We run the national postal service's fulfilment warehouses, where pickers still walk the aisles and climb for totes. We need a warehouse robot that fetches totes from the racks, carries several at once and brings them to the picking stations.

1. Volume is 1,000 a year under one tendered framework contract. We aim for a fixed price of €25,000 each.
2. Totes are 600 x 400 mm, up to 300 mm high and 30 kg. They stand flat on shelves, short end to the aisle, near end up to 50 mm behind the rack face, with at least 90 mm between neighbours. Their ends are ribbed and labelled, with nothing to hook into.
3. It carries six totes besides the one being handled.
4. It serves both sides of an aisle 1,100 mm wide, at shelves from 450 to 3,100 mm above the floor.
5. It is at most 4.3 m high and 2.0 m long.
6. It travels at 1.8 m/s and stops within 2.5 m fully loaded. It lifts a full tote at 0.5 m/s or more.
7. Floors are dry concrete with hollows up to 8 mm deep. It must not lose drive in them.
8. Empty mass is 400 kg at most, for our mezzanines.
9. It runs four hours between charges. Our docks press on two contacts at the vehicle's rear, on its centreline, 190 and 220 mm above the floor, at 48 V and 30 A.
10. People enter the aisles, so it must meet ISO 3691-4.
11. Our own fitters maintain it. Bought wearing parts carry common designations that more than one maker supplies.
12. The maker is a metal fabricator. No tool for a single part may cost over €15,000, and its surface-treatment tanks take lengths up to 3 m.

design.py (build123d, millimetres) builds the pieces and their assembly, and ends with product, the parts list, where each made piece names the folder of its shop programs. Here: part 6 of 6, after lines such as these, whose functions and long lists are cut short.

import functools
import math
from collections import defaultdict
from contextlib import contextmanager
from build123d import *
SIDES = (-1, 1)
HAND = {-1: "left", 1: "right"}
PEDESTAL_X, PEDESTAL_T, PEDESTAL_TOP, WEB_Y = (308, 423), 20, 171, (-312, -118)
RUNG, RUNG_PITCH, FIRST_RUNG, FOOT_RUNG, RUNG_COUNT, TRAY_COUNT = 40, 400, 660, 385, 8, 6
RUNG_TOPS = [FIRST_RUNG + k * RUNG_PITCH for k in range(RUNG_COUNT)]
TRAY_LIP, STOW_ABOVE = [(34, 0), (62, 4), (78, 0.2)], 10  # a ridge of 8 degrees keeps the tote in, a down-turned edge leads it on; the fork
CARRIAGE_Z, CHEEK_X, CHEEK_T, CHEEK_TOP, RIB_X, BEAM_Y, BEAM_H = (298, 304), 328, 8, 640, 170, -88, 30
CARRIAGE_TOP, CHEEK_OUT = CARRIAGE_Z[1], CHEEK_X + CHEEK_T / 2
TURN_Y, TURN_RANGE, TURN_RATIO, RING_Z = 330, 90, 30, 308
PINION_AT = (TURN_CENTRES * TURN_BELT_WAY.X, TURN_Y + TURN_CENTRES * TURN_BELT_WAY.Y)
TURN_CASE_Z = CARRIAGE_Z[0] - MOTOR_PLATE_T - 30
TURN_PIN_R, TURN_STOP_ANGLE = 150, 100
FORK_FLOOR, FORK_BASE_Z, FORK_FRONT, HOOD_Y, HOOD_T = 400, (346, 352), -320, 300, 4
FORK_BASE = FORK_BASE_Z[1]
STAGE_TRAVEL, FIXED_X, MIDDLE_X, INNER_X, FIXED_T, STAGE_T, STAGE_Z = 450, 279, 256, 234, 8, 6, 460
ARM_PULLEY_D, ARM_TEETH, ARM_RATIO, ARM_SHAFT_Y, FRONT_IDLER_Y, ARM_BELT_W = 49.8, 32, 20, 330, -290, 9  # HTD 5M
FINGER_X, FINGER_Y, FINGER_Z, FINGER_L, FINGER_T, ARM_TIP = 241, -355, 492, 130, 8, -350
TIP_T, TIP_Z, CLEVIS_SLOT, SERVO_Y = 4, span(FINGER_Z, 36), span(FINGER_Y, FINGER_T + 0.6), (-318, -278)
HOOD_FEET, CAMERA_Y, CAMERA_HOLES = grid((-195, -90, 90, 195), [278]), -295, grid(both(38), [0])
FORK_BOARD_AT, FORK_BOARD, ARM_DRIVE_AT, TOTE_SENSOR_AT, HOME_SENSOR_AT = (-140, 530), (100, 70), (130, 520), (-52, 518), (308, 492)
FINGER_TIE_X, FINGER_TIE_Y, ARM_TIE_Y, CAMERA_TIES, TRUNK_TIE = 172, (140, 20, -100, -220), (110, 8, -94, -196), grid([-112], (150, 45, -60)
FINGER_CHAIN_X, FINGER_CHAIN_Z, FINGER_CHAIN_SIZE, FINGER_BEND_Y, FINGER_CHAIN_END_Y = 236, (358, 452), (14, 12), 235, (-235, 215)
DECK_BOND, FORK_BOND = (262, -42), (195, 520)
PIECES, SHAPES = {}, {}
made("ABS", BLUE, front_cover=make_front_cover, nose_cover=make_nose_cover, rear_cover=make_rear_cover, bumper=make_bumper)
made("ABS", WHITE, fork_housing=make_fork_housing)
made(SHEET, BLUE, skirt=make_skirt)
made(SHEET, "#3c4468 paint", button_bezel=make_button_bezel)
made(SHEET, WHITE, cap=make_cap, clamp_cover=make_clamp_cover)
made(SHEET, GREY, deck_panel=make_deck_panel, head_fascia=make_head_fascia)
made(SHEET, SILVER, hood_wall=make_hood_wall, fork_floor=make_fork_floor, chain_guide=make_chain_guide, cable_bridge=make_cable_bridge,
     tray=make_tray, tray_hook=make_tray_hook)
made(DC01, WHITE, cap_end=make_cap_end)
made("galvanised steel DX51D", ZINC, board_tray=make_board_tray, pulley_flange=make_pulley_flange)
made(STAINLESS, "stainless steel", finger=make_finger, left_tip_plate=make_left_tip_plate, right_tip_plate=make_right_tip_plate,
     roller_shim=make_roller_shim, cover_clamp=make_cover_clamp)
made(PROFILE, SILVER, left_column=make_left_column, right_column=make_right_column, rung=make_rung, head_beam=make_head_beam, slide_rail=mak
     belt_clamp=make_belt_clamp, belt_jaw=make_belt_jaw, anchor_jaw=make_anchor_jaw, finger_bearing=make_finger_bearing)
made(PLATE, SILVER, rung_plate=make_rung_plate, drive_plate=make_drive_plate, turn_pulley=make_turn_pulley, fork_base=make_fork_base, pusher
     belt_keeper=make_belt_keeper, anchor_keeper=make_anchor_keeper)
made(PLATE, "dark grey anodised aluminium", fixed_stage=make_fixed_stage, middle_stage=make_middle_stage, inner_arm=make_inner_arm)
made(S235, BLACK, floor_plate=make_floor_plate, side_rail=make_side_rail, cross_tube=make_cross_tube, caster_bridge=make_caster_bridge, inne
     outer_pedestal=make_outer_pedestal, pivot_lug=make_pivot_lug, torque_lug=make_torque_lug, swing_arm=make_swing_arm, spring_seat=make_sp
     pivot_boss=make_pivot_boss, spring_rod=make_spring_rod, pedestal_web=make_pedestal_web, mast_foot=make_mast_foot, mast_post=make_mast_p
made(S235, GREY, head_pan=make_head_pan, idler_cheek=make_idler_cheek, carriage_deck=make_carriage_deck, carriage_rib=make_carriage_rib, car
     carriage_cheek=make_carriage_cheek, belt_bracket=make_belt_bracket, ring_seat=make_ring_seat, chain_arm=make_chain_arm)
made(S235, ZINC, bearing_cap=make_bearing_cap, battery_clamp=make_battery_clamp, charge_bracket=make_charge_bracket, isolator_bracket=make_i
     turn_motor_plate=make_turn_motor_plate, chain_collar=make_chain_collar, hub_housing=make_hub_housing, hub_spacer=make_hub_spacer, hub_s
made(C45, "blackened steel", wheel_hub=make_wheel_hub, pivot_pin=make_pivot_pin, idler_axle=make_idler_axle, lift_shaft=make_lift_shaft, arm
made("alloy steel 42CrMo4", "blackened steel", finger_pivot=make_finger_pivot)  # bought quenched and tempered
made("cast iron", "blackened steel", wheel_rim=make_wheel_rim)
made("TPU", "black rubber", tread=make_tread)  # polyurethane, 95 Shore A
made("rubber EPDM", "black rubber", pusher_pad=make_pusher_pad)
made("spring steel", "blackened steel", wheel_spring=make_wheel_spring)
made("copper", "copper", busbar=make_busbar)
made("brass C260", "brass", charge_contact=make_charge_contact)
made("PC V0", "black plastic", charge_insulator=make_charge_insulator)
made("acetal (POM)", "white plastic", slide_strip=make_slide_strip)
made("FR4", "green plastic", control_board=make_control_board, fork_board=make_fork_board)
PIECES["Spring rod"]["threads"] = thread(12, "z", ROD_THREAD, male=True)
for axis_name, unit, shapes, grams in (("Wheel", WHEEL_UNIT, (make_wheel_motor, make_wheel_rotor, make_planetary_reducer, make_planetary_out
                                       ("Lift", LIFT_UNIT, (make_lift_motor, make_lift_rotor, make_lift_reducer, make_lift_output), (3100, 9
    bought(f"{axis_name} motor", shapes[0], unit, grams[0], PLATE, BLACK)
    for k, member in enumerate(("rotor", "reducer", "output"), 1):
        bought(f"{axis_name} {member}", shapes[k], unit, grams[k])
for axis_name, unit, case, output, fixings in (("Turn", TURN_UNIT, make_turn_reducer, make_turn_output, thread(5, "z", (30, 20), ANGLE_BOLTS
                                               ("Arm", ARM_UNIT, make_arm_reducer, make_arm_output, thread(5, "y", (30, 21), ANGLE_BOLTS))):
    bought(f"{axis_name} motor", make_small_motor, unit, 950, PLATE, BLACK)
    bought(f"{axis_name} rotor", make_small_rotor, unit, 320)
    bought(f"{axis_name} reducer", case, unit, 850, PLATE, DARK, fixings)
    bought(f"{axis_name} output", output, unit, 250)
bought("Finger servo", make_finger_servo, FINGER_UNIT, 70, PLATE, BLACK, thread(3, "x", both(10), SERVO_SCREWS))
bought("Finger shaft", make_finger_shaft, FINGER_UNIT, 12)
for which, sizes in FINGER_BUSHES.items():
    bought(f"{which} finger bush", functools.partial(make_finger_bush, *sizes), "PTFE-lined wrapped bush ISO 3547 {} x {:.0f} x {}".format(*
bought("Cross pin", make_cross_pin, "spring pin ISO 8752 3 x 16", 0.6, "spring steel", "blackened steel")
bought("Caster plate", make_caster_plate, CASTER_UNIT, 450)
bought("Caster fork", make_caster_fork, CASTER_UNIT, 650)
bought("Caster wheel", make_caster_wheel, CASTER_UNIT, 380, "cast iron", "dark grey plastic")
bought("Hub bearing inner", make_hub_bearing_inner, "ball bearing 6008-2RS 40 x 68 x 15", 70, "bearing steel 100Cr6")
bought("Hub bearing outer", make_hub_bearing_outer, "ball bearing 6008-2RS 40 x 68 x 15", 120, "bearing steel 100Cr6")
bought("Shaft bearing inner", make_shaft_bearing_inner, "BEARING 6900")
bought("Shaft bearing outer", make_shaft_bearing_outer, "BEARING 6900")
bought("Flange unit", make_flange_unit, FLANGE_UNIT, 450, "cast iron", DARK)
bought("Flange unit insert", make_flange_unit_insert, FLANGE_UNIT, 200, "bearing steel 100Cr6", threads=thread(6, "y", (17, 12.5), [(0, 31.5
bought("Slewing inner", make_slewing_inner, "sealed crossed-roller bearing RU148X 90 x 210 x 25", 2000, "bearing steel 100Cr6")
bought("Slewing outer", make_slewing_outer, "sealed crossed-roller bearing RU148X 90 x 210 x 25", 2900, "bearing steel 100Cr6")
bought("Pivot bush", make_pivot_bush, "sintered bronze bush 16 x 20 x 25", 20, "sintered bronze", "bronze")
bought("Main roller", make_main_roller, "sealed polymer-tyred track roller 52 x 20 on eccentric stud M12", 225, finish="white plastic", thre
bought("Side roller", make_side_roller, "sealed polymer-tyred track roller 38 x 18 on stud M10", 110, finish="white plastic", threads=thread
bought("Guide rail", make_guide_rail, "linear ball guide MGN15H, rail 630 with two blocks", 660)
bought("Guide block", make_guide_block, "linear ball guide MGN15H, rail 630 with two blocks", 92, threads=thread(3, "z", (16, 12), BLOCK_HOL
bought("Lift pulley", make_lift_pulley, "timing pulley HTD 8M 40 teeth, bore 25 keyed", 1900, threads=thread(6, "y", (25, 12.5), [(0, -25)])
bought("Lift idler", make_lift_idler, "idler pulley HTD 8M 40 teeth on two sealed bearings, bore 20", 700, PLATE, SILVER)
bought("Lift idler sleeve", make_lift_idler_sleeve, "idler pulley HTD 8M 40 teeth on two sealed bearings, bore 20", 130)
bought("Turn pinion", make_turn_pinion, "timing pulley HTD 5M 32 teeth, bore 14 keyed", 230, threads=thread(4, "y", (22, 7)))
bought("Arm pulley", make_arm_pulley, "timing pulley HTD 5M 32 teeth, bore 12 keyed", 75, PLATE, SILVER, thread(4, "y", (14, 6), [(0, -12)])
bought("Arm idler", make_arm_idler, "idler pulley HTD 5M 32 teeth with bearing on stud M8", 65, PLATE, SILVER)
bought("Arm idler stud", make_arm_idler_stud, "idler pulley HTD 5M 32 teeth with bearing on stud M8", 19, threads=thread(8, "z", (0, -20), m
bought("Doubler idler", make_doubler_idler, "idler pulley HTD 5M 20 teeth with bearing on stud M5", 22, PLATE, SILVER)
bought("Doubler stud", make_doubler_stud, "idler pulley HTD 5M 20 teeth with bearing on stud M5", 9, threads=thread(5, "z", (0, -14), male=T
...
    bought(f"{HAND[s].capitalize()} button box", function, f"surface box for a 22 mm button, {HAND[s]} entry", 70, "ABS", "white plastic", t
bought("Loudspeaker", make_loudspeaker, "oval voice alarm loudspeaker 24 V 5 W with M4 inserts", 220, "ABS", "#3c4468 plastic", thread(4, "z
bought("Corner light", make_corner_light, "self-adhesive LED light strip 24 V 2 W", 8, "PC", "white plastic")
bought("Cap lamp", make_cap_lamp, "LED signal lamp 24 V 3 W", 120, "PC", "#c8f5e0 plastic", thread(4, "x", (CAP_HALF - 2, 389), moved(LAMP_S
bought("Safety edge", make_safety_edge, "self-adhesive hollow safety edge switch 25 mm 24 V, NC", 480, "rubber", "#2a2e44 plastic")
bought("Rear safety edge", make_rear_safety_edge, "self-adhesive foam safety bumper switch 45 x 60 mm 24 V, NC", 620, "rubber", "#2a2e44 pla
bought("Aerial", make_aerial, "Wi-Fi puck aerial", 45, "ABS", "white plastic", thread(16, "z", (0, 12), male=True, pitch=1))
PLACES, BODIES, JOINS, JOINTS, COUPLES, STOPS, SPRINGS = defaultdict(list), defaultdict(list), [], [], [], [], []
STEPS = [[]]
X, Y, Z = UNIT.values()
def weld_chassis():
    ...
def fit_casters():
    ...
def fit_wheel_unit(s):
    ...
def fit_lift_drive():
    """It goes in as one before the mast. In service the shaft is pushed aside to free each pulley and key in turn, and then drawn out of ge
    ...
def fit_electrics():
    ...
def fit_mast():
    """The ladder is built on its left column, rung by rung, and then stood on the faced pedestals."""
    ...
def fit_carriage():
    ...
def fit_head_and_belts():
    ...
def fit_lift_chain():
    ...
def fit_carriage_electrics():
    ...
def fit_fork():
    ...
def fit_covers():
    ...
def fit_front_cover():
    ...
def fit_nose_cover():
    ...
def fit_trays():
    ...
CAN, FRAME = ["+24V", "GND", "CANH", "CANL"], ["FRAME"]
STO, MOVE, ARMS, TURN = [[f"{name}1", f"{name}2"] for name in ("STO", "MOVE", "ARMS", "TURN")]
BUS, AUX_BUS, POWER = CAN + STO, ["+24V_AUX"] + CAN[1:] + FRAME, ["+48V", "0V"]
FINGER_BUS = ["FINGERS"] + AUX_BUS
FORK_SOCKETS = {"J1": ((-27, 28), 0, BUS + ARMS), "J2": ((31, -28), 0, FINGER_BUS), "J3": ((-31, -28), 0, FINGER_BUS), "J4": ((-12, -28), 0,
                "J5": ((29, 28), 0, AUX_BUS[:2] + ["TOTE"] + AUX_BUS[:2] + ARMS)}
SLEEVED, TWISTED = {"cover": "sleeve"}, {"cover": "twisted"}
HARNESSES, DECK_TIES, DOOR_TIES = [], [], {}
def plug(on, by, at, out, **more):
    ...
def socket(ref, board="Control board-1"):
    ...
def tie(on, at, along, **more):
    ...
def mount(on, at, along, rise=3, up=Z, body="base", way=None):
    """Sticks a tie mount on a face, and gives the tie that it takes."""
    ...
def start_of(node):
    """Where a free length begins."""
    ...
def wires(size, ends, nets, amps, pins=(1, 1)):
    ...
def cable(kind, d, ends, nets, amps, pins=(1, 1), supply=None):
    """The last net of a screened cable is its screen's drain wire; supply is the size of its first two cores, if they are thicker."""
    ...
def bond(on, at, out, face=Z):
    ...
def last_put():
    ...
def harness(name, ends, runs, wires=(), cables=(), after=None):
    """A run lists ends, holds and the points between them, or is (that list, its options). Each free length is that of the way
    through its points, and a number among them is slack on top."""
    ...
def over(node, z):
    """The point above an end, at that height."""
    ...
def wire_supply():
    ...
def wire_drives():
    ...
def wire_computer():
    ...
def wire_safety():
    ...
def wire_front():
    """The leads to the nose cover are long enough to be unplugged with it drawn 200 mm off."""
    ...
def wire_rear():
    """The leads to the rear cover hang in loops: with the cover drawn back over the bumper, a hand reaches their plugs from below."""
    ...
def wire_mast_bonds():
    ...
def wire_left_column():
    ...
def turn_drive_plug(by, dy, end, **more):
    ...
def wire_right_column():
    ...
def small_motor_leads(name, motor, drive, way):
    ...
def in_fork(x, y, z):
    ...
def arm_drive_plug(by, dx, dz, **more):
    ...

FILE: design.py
def wire_carriage():
    on_deck = lambda at, along, up=Z, rise=4: mount("Carriage deck-1", (*at, CARRIAGE_Z[up.Z > 0]), along, rise, up, "carriage")
    small_motor_leads("Turn motor lead", plug("Turn motor-1", "lead", (PINION_AT[0] + 145, PINION_AT[1] - 36, TURN_CASE_Z + 12), Z), turn_drive_plug("Mini-Fit 2x6", -14, -1),
                      [(80, -6, 305), (125, -28, 320), on_deck((190, -42), X, rise=6), (250, -55, 335), (300, -103, 368)])
    home = turn_drive_plug("Micro-Fit 2x2", -16, 1)
    harness("Turn sensor lead", {"sensor": plug("Turn sensor-1", "lead", (9, TURN_Y + TURN_PIN_R, CARRIAGE_TOP + 5), X), "drive": home},
            [["sensor", (100, 460, 310), (160, 400, 310), on_deck((170, 350), -Y), 1, on_deck((170, 100), -Y), (185, 55, 312), on_deck((260, -10), X), (295, -25, 330), (290, -95, 400), (290, -114, 535), over(home, 545), "drive"]],
            cables=[cable("4x0.25 cable", 4.2, ("sensor", "drive"), CAN[:2] + TURN, 0.05)])
    DECK_TIES.extend([on_deck((200, -14), -X), on_deck((0, 205), Y, -Z)])


def wire_fork():
    on_base = lambda at, rise=2.5: tie("Fork base-1", in_fork(*at, FORK_BASE + rise), Y)
    board = lambda ref: socket(ref, "Fork board-1")
    behind = lambda node, y=355: in_fork(start_of(node).X, y, start_of(node).Z)
    feed, link = arm_drive_plug("Mini-Fit 2x6", 15, -25), arm_drive_plug("Micro-Fit 2x4", -15, -25)
    ends = {"turn": turn_drive_plug("Mini-Fit 2x6", 14, -1), "arm": feed, "deck": bond("Carriage deck-1", (*DECK_BOND, CARRIAGE_TOP), X),
            "wall": bond("Hood wall-1", in_fork(FORK_BOND[0], HOOD_Y, FORK_BOND[1]), -Z, Y)}
    harness("Slewing loop", ends,
            [(["turn", (305, -66, 362), (255, -26, 330), DECK_TIES[0], (150, -5, 315), (126, 50, 303), (100, 110, 282), (10, 160, 285), DECK_TIES[1], (0, 270, 265), (0, 320, 275), in_fork(0, 0, 340),
               in_fork(15, 45, 378), on_base(TRUNK_TIE, 4), in_fork(45, 310, 362), in_fork(120, 375, 385), behind(feed, 370), "arm"], TWISTED),
             ["turn", (315, -75, 380), (314, -45, 340), (298, -42, 310), "deck"], ["arm", behind(feed, 355), in_fork(180, 345, 475), in_fork(195, 308, 485), "wall"]],
            wires("AWG18 flex", ("turn", "arm"), POWER + FRAME, 6) + wires("AWG20 flex", ("turn", "arm"), BUS[:2], 1.6, (4, 4)) + wires("AWG24 flex", ("turn", "arm"), BUS[2:] + ARMS, 0.1, (6, 6))
            + wires("AWG18", ("turn", "deck"), FRAME, 0, (12, 1)) + wires("AWG18", ("arm", "wall"), FRAME, 0, (12, 1)))
    harness("Fork bus", {"drive": link, "board": board("J1")}, [(["drive", behind(link, 365), in_fork(0, 395, 525), behind(board("J1"), 360), "board"], TWISTED)],
            wires("AWG22", ("drive", "board"), BUS + ARMS, 1.2))
    motor = arm_drive_plug("Mini-Fit 2x6", 15, 20)
    small_motor_leads("Arm motor lead", plug("Arm motor-1", "lead", in_fork(12, ARM_SHAFT_Y + 36, 580), X), motor, [in_fork(70, 380, 575), in_fork(125, 392, 552), behind(motor, 370)])
    sensors = FORK_SOCKETS["J5"][2]
    harness("Fork sensors", {"board": board("J5"), "tote": plug("Tote sensor-1", "lead", in_fork(TOTE_SENSOR_AT[0], HOOD_Y + 5, TOTE_SENSOR_AT[1] + 15), Z),
                             "home": plug("Home sensor-1", "lead", in_fork(9 - FIXED_X, HOME_SENSOR_AT[0] + 9, HOME_SENSOR_AT[1]), Y)},
            [["board", behind(board("J5"), 340), in_fork(-120, 335, 590), in_fork(-55, 308, 570), "tote"], ["board", behind(board("J5"), 340), in_fork(-260, 338, 497), "home"]],
            wires("AWG26", ("board", "tote"), sensors[:3], 0.05) + wires("AWG26", ("board", "home"), sensors[3:], 0.05, (4, 1)))
    to_door = lambda end, x: ["board", behind(end, 360), in_fork(start_of(end).X + 10, 380, 430), in_fork(x - 15, 355, 368), in_fork(x, 290, 362)]
    harness("Camera lead", {"board": board("J4"), "camera": plug("Fork camera-1", "M8 5", in_fork(0, CAMERA_Y + 22, FORK_BASE + 18), Y)},
            [[*to_door(board("J4"), -35), in_fork(-100, 205, 358), *map(on_base, CAMERA_TIES), in_fork(-100, -125, 358), in_fork(-5, -205, 368), "camera"]],
            cables=[cable("4x0.14 screened cable", 4, ("board", "camera"), AUX_BUS, 0.25)])
    for k, (s, ref, door) in enumerate(((-1, "J2", -55), (1, "J3", -10)), 1):
        x, ys = s * FINGER_CHAIN_X, [y - 31 for y in FINGER_CHAIN_END_Y]
        fixed, moving = [tie(on, in_fork(x, y, z), Y) for on, y, z in zip((f"Finger chain-{k}", f"{HAND[s].capitalize()} chain end-1"), ys, FINGER_CHAIN_Z)]
        in_chain = 2 * FINGER_BEND_Y - sum(ys) + math.pi * (FINGER_CHAIN_Z[1] - FINGER_CHAIN_Z[0]) / 2 - math.dist(fixed["at"], moving["at"])
        along_arm = [tie(f"Inner arm-{k}", in_fork(s * (INNER_X + STAGE_T / 2 + 2.5), y, STAGE_Z + 4), Y) for y in ARM_TIE_Y]
        harness(f"{HAND[s].capitalize()} finger lead", {"board": board(ref), "servo": plug(f"Finger servo-{k}", "JST PH 6", in_fork(s * (FINGER_X + 3), SERVO_Y[1], STAGE_Z + 12), Y, row=list(Z))},
                [[*to_door(board(ref), door), in_fork(door + s * 20, 235, 372), in_fork(s * 160, 195, 368), -15, *[on_base((s * FINGER_TIE_X, y)) for y in FINGER_TIE_Y],
                  in_fork(s * 178, -295, 358), in_fork(s * 204, -310, 358), in_fork(s * 230, -295, 358), fixed], ([fixed, in_chain, moving], {"chain": True}), [moving, 3, *along_arm, 1, "servo"]],
                cables=[cable("5x0.14 screened chain cable", 4.4, ("board", "servo"), FINGER_BUS, 0.4)])


weld_chassis()
fit_casters()
for side in SIDES:
    fit_wheel_unit(side)
fit_lift_drive()
fit_electrics()
wire_supply()
wire_drives()
wire_computer()
wire_safety()
wire_front()
wire_rear()
fit_mast()
MAST_TIES = {s: mount(f"Inner pedestal-{k}", (s * PEDESTAL_X[0], -320, 155), X * s, 5 + s, -Y) | {"after": last_put()} for k, s in enumerate(SIDES, 1)}
wire_mast_bonds()
fit_front_cover()
fit_carriage()
fit_head_and_belts()
wire_left_column()
fit_lift_chain()
fit_carriage_electrics()
wire_right_column()
wire_carriage()
fit_fork()
wire_fork()
fit_nose_cover()
fit_covers()
fit_trays()


def copies(piece):
    shape = SHAPES[piece]()
    return [place * shape for place in PLACES[piece]]


def depth(body):
    """How many joints lie between the base and a body."""
    return 0 if body == "base" else 1 + depth(next(j["on"] for j in JOINTS if j["moves"] == body))


if __name__ == "__main__":
    assembly = Compound(children=[
        *copies("Floor plate"),  # Floor plate
        *copies("Inner pedestal"),  # Inner pedestal
        *copies("Outer pedestal"),  # Outer pedestal
        *copies("Pivot lug"),  # Pivot lug
        *copies("Cross tube"),  # Cross tube
        *copies("Spring rod"),  # Spring rod
        *copies("Torque lug"),  # Torque lug
        *copies("Caster bridge"),  # Caster bridge
        *copies("Caster beam"),  # Caster beam

        *copies("Side rail"),  # Side rail
        *copies("Pedestal web"),  # Pedestal web
        *copies("Caster plate"),  # Caster plate
        *copies("Caster fork"),  # Caster fork
        *copies("Caster wheel"),  # Caster wheel
        *copies("Button screw M8x12"),  # Button screw M8x12
        *copies("Droop stop"),  # Droop stop
        *copies("Swing arm"),  # Swing arm
        *copies("Pivot boss"),  # Pivot boss
        *copies("Spring seat"),  # Spring seat
        *copies("Pivot bush"),  # Pivot bush
        *copies("Hub housing"),  # Hub housing
        *copies("Hub bearing inner"),  # Hub bearing inner
        *copies("Hub bearing outer"),  # Hub bearing outer
        *copies("Hub spacer"),  # Hub spacer
        *copies("Hub sleeve"),  # Hub sleeve
        *copies("Bearing cap"),  # Bearing cap
        *copies("Button screw M4x10"),  # Button screw M4x10
        *copies("Wheel hub"),  # Wheel hub
        *copies("Hub circlip"),  # Hub circlip
        *copies("Wheel motor"),  # Wheel motor
        *copies("Wheel rotor"),  # Wheel rotor
        *copies("Wheel output"),  # Wheel output
        *copies("Wheel reducer"),  # Wheel reducer
        *copies("Cap screw M6x35"),  # Cap screw M6x35
        *copies("Wheel rim"),  # Wheel rim
        *copies("Tread"),  # Tread
        *copies("Cap screw M8x20"),  # Cap screw M8x20
        *copies("Pivot pin"),  # Pivot pin
        *copies("Pin clip"),  # Pin clip
        *copies("Wheel spring"),  # Wheel spring
        *copies("Spring cap"),  # Spring cap
        *copies("Bump stop"),  # Bump stop
        *copies("Lock nut M12"),  # Lock nut M12
        *copies("Slack switch"),  # Slack switch
        *copies("Cap screw M3x12"),  # Cap screw M3x12
        *copies("Lift shaft"),  # Lift shaft
        *copies("Lift key"),  # Lift key
        *copies("Lift motor"),  # Lift motor
        *copies("Lift rotor"),  # Lift rotor
        *copies("Lift output"),  # Lift output
        *copies("Lift reducer"),  # Lift reducer
        *copies("Flange unit insert"),  # Flange unit insert
        *copies("Flange unit"),  # Flange unit
        *copies("Set screw M6x6"),  # Set screw M6x6
        *copies("Lift pulley"),  # Lift pulley
        *copies("Set screw M6x10"),  # Set screw M6x10
        *copies("Cap screw M10x30"),  # Cap screw M10x30
        *copies("Cap screw M12x45"),  # Cap screw M12x45
        *copies("Drive plate"),  # Drive plate
        *copies("Cap screw M5x12"),  # Cap screw M5x12
        *copies("Button screw M5x6"),  # Button screw M5x6
        *copies("Button screw M5x8"),  # Button screw M5x8
        *copies("Earth brush"),  # Earth brush
        *copies("Button screw M4x16"),  # Button screw M4x16
        *copies("Servo drive"),  # Servo drive
        *copies("Cap screw M4x8"),  # Cap screw M4x8
        *copies("Brake resistor"),  # Brake resistor
        *copies("Computer"),  # Computer
        *copies("Floor reader"),  # Floor reader
        *copies("Board tray"),  # Board tray
        *copies("Button screw M4x8"),  # Button screw M4x8
        *copies("Safety controller"),  # Safety controller
        *copies("Spacer M3x10"),  # Spacer M3x10
        *copies("Control board"),  # Control board
        *copies("Button screw M3x6"),  # Button screw M3x6
        *copies("Main fuse"),  # Main fuse
        *copies("Contactor"),  # Contactor
        *copies("Converter"),  # Converter
        *copies("Distribution block"),  # Distribution block
        *copies("Busbar"),  # Busbar
        *copies("Button screw M6x10"),  # Button screw M6x10
        *copies("Scanner"),  # Scanner
        *copies("Charge bracket"),  # Charge bracket
        *copies("Charge insulator"),  # Charge insulator
        *copies("Button screw M5x16"),  # Button screw M5x16
        *copies("Charge contact"),  # Charge contact
        *copies("Sunk screw M5x25"),  # Sunk screw M5x25
        *copies("Lock nut M5"),  # Lock nut M5
        *copies("Sunk screw M5x30"),  # Sunk screw M5x30
        *copies("Contact sleeve"),  # Contact sleeve
        *copies("Button screw M6x12"),  # Button screw M6x12
        *copies("Isolator bracket"),  # Isolator bracket
        *copies("Isolator"),  # Isolator
        *copies("Panel nut"),  # Panel nut
        *copies("Battery"),  # Battery
        *copies("Battery clamp"),  # Battery clamp
        *copies("Spacer M5x115"),  # Spacer M5x115
        *copies("Cable bridge"),  # Cable bridge
        *copies("Button screw M5x10"),  # Button screw M5x10
        *copies("Tie mount"),  # Tie mount
        *copies("Dowel"),  # Dowel
        *copies("Mast foot"),  # Mast foot
        *copies("Mast post"),  # Mast post
        *copies("Rivet nut M8"),  # Rivet nut M8
        *copies("Left column"),  # Left column
        *copies("Cap screw M8x35"),  # Cap screw M8x35
        *copies("Button screw M8x20"),  # Button screw M8x20
        *copies("Grommet 13"),  # Grommet 13
        *copies("Grommet 40"),  # Grommet 40
        *copies("Rung"),  # Rung
        *copies("Rung plate"),  # Rung plate
        *copies("Button screw M8x16"),  # Button screw M8x16
        *copies("Tray nut"),  # Tray nut
        *copies("Right column"),  # Right column
        *copies("Limit sensor"),  # Limit sensor
        *copies("Cap screw M3x16"),  # Cap screw M3x16
        *copies("Lift cushion"),  # Lift cushion
        *copies("Spacer M6x160"),  # Spacer M6x160
        *copies("Front cover"),  # Front cover
        *copies("Deck panel"),  # Deck panel
        *copies("Washer screw M6x16"),  # Washer screw M6x16
        *copies("Carriage deck"),  # Carriage deck
        *copies("Ring seat"),  # Ring seat
        *copies("Carriage beam"),  # Carriage beam
        *copies("Carriage rib"),  # Carriage rib
        *copies("Carriage cheek"),  # Carriage cheek
        *copies("Belt bracket"),  # Belt bracket
        *copies("Main roller"),  # Main roller
        *copies("Roller shim"),  # Roller shim
        *copies("Roller block"),  # Roller block
        *copies("Side roller"),  # Side roller
        *copies("Cap screw M6x20"),  # Cap screw M6x20
        *copies("Slewing inner"),  # Slewing inner
        *copies("Slewing outer"),  # Slewing outer
        *copies("Turn pulley"),  # Turn pulley
        *copies("Cap screw M8x25"),  # Cap screw M8x25
        *copies("Pulley flange"),  # Pulley flange
        *copies("Turn motor plate"),  # Turn motor plate
        *copies("Turn motor"),  # Turn motor
        *copies("Turn rotor"),  # Turn rotor
        *copies("Turn output"),  # Turn output
        *copies("Turn reducer"),  # Turn reducer
        *copies("Button screw M5x12"),  # Button screw M5x12
        *copies("Turn pinion"),  # Turn pinion
        *copies("Set screw M4x8"),  # Set screw M4x8
        *copies("Turn belt"),  # Turn belt
        *copies("Turn buffer"),  # Turn buffer
        *copies("Head pan"),  # Head pan
        *copies("Idler cheek"),  # Idler cheek
        *copies("Rivet nut M4"),  # Rivet nut M4
        *copies("Grommet 16.5"),  # Grommet 16.5
        *copies("Head beam"),  # Head beam
        *copies("Rivet nut M6"),  # Rivet nut M6
        *copies("Button screw M6x16"),  # Button screw M6x16
        *copies("Aerial"),  # Aerial
        *copies("Aerial nut"),  # Aerial nut
        *copies("Idler axle"),  # Idler axle
        *copies("Lift idler"),  # Lift idler
        *copies("Lift idler sleeve"),  # Lift idler sleeve
        *copies("Belt clamp"),  # Belt clamp
        *copies("Lift belt"),  # Lift belt
        *copies("Cap screw M6x16"),  # Cap screw M6x16
        *copies("Clamp cover"),  # Clamp cover
        *copies("Set screw M6x30"),  # Set screw M6x30
        *copies("Chain arm"),  # Chain arm
        *copies("Lift chain end"),  # Lift chain end
        *copies("Chain guide"),  # Chain guide
        *copies("Lift chain"),  # Lift chain
        *copies("Turn sensor"),  # Turn sensor
        *copies("Small drive"),  # Small drive
        *copies("Fork base"),  # Fork base
        *copies("Cap screw M12x25"),  # Cap screw M12x25
        *copies("Hood wall"),  # Hood wall
        *copies("Arm shaft"),  # Arm shaft
        *copies("Arm key"),  # Arm key
        *copies("Arm motor"),  # Arm motor
        *copies("Arm rotor"),  # Arm rotor
        *copies("Arm output"),  # Arm output
        *copies("Arm reducer"),  # Arm reducer
        *copies("Arm pulley"),  # Arm pulley
        *copies("Middle stage"),  # Middle stage
        *copies("Guide rail"),  # Guide rail
        *copies("Guide block"),  # Guide block
        *copies("Cap screw M3x10"),  # Cap screw M3x10
        *copies("Doubler idler"),  # Doubler idler
        *copies("Doubler stud"),  # Doubler stud
        *copies("Inner arm"),  # Inner arm
        *copies("Left tip plate"),  # Left tip plate
        *copies("Sunk screw M4x10"),  # Sunk screw M4x10
        *copies("Finger servo"),  # Finger servo
        *copies("Finger shaft"),  # Finger shaft
        *copies("Sunk screw M3x12"),  # Sunk screw M3x12
        *copies("Finger bearing"),  # Finger bearing
        *copies("Front finger bush"),  # Front finger bush
        *copies("Rear finger bush"),  # Rear finger bush
        *copies("Finger"),  # Finger
        *copies("Finger pivot"),  # Finger pivot
        *copies("Cross pin"),  # Cross pin
        *copies("Sunk screw M4x16"),  # Sunk screw M4x16
        *copies("Left chain end"),  # Left chain end
        *copies("Button screw M3x10"),  # Button screw M3x10
        *copies("Washer screw M3x10"),  # Washer screw M3x10
        *copies("Fixed stage"),  # Fixed stage
        *copies("Shaft bearing inner"),  # Shaft bearing inner
        *copies("Shaft bearing outer"),  # Shaft bearing outer
        *copies("Arm idler"),  # Arm idler
        *copies("Arm idler stud"),  # Arm idler stud
        *copies("Lock nut M8"),  # Lock nut M8
        *copies("Stage buffer"),  # Stage buffer
        *copies("Home sensor"),  # Home sensor
        *copies("Washer screw M3x12"),  # Washer screw M3x12
        *copies("Anchor jaw"),  # Anchor jaw
        *copies("Cap screw M4x16"),  # Cap screw M4x16
        *copies("Belt jaw"),  # Belt jaw
        *copies("Doubler belt"),  # Doubler belt
        *copies("Belt keeper"),  # Belt keeper
        *copies("Cap screw M3x20"),  # Cap screw M3x20
        *copies("Anchor keeper"),  # Anchor keeper
        *copies("Arm belt"),  # Arm belt
        *copies("Fork pin"),  # Fork pin
        *copies("Pusher"),  # Pusher
        *copies("Pusher pad"),  # Pusher pad
        *copies("Tie bar"),  # Tie bar
        *copies("Finger chain"),  # Finger chain
        *copies("Right tip plate"),  # Right tip plate
        *copies("Right chain end"),  # Right chain end
        *copies("Fork camera"),  # Fork camera
        *copies("Tote sensor"),  # Tote sensor
        *copies("Fork board"),  # Fork board
        *copies("Spacer M5x40"),  # Spacer M5x40
        *copies("Nose cover"),  # Nose cover
        *copies("Corner light"),  # Corner light
        *copies("Stop collar"),  # Stop collar
        *copies("Stop head"),  # Stop head
        *copies("Washer screw M6x12"),  # Washer screw M6x12
        *copies("Fork floor"),  # Fork floor
        *copies("Slide strip"),  # Slide strip
        *copies("Sunk screw M5x16"),  # Sunk screw M5x16
        *copies("Fork housing"),  # Fork housing
        *copies("Washer screw M4x12"),  # Washer screw M4x12
        *copies("Left button box"),  # Left button box
        *copies("Cap screw M4x10"),  # Cap screw M4x10
        *copies("Right button box"),  # Right button box
        *copies("Spacer M5x25"),  # Spacer M5x25
        *copies("Chain collar"),  # Chain collar
        *copies("Washer screw M5x10"),  # Washer screw M5x10
        *copies("Head fascia"),  # Head fascia
        *copies("Cap"),  # Cap
        *copies("Button screw M4x12"),  # Button screw M4x12
        *copies("Cap end"),  # Cap end
        *copies("Cap lamp"),  # Cap lamp
        *copies("Spacer M6x65"),  # Spacer M6x65
        *copies("Bumper"),  # Bumper
        *copies("Rear safety edge"),  # Rear safety edge
        *copies("Safety edge"),  # Safety edge
        *copies("Skirt"),  # Skirt
        *copies("Spacer M6x240"),  # Spacer M6x240
        *copies("Spacer M6x175"),  # Spacer M6x175
        *copies("Rear cover"),  # Rear cover
        *copies("Button bezel"),  # Button bezel
        *copies("Start button"),  # Start button
        *copies("Release button"),  # Release button
        *copies("Loudspeaker"),  # Loudspeaker
        *copies("Cover clamp"),  # Cover clamp
        *copies("Wing screw"),  # Wing screw
        *copies("Tray"),  # Tray
        *copies("Tray hook"),  # Tray hook
        *copies("Slide rail"),  # Slide rail
        *copies("Rivet nut M5"),  # Rivet nut M5
        *copies("Button screw M6x20"),  # Button screw M6x20
    ])

    product = {
        "name": "Case-handling warehouse robot",
        "yearly": 1000,
        "pieces": PIECES,
        "bodies": BODIES,
        "joins": JOINS,
        "joints": sorted(JOINTS, key=lambda j: depth(j["moves"])),
        "couples": COUPLES,
        "stops": STOPS,
        "springs": SPRINGS,
        "order": STEPS[0],
        "harnesses": HARNESSES,
        "rolls": {"along": [0, 1, 0], "wheels": [["left wheel", "Tread-1"], ["right wheel", "Tread-2"]] + [[body, names[0]] for body, names in BODIES.items() if names[0].startswith("Caster wheel")]},
        "drives": [
            # 2.4 N m x 16 x 0.94; 172 rpm is 1.8 m/s. Above creep speed the drives' current is limited to 30 N m, in braking too: the treads grip and the casters stay down
            {"joint": "left wheel", "by": ["Wheel motor-1", "Wheel rotor-1"], "rated": 36, "peak": 100, "speed": 1032, "brake": True},
            {"joint": "right wheel", "by": ["Wheel motor-2", "Wheel rotor-2"], "rated": 36, "peak": 100, "speed": 1032, "brake": True},
            # 3.2 N m x 25 x 0.9 on a radius of 51 mm; fork and tote ask 950 N, and 1150 N at 1 m/s2. This peak and the next two are current limits that spare the belts
            {"joint": "lift", "by": ["Lift motor-1", "Lift rotor-1"], "rated": 1400, "peak": 2500, "speed": 600, "brake": True},
            # 0.64 N m x 150 x 0.7
            {"joint": "turn", "by": ["Turn motor-1", "Turn rotor-1"], "rated": 65, "peak": 85, "speed": 90, "brake": True},
            {"joint": "telescope", "by": ["Arm motor-1", "Arm rotor-1"], "rated": 450, "peak": 540, "speed": 250, "brake": True},
            {"joint": "left finger", "by": ["Finger servo-1", "Finger shaft-1"], "rated": 1, "peak": 2, "speed": 300},
            {"joint": "right finger", "by": ["Finger servo-2", "Finger shaft-2"], "rated": 1, "peak": 2, "speed": 300}],
        "tools": [{"on": "Fork floor-1", "at": [0, TURN_Y - 35, FORK_FLOOR], "payload_kg": 30}],
        "carries": [{"on": [f"Slide rail-{2 * k + 1}", f"Slide rail-{2 * k + 2}"], "newtons": 300} for k in range(TRAY_COUNT)] + [{"on": ["Slide strip-1", "Slide strip-2"], "newtons": 300}],
        "spec": {"size": [1000, 1745, 3900], "grams": 400000, "volts": 48},
        "show": [{"move": {"roll": 600}, "seconds": 1.2},
                 {"move": {"lift": RUNG_TOPS[4] - FORK_FLOOR + STOW_ABOVE, "turn": 90}, "seconds": 3.2},
                 {"move": {"telescope": STAGE_TRAVEL}, "seconds": 1.8},
                 {"move": {"left finger": 90, "right finger": 90}, "seconds": 0.3},
                 {"move": {"telescope": 0}, "seconds": 1.8},
                 {"move": {"turn": 0, "left finger": 0, "right finger": 0}, "seconds": 1},
                 {"move": {"telescope": 417}, "seconds": 1.7}],
    }
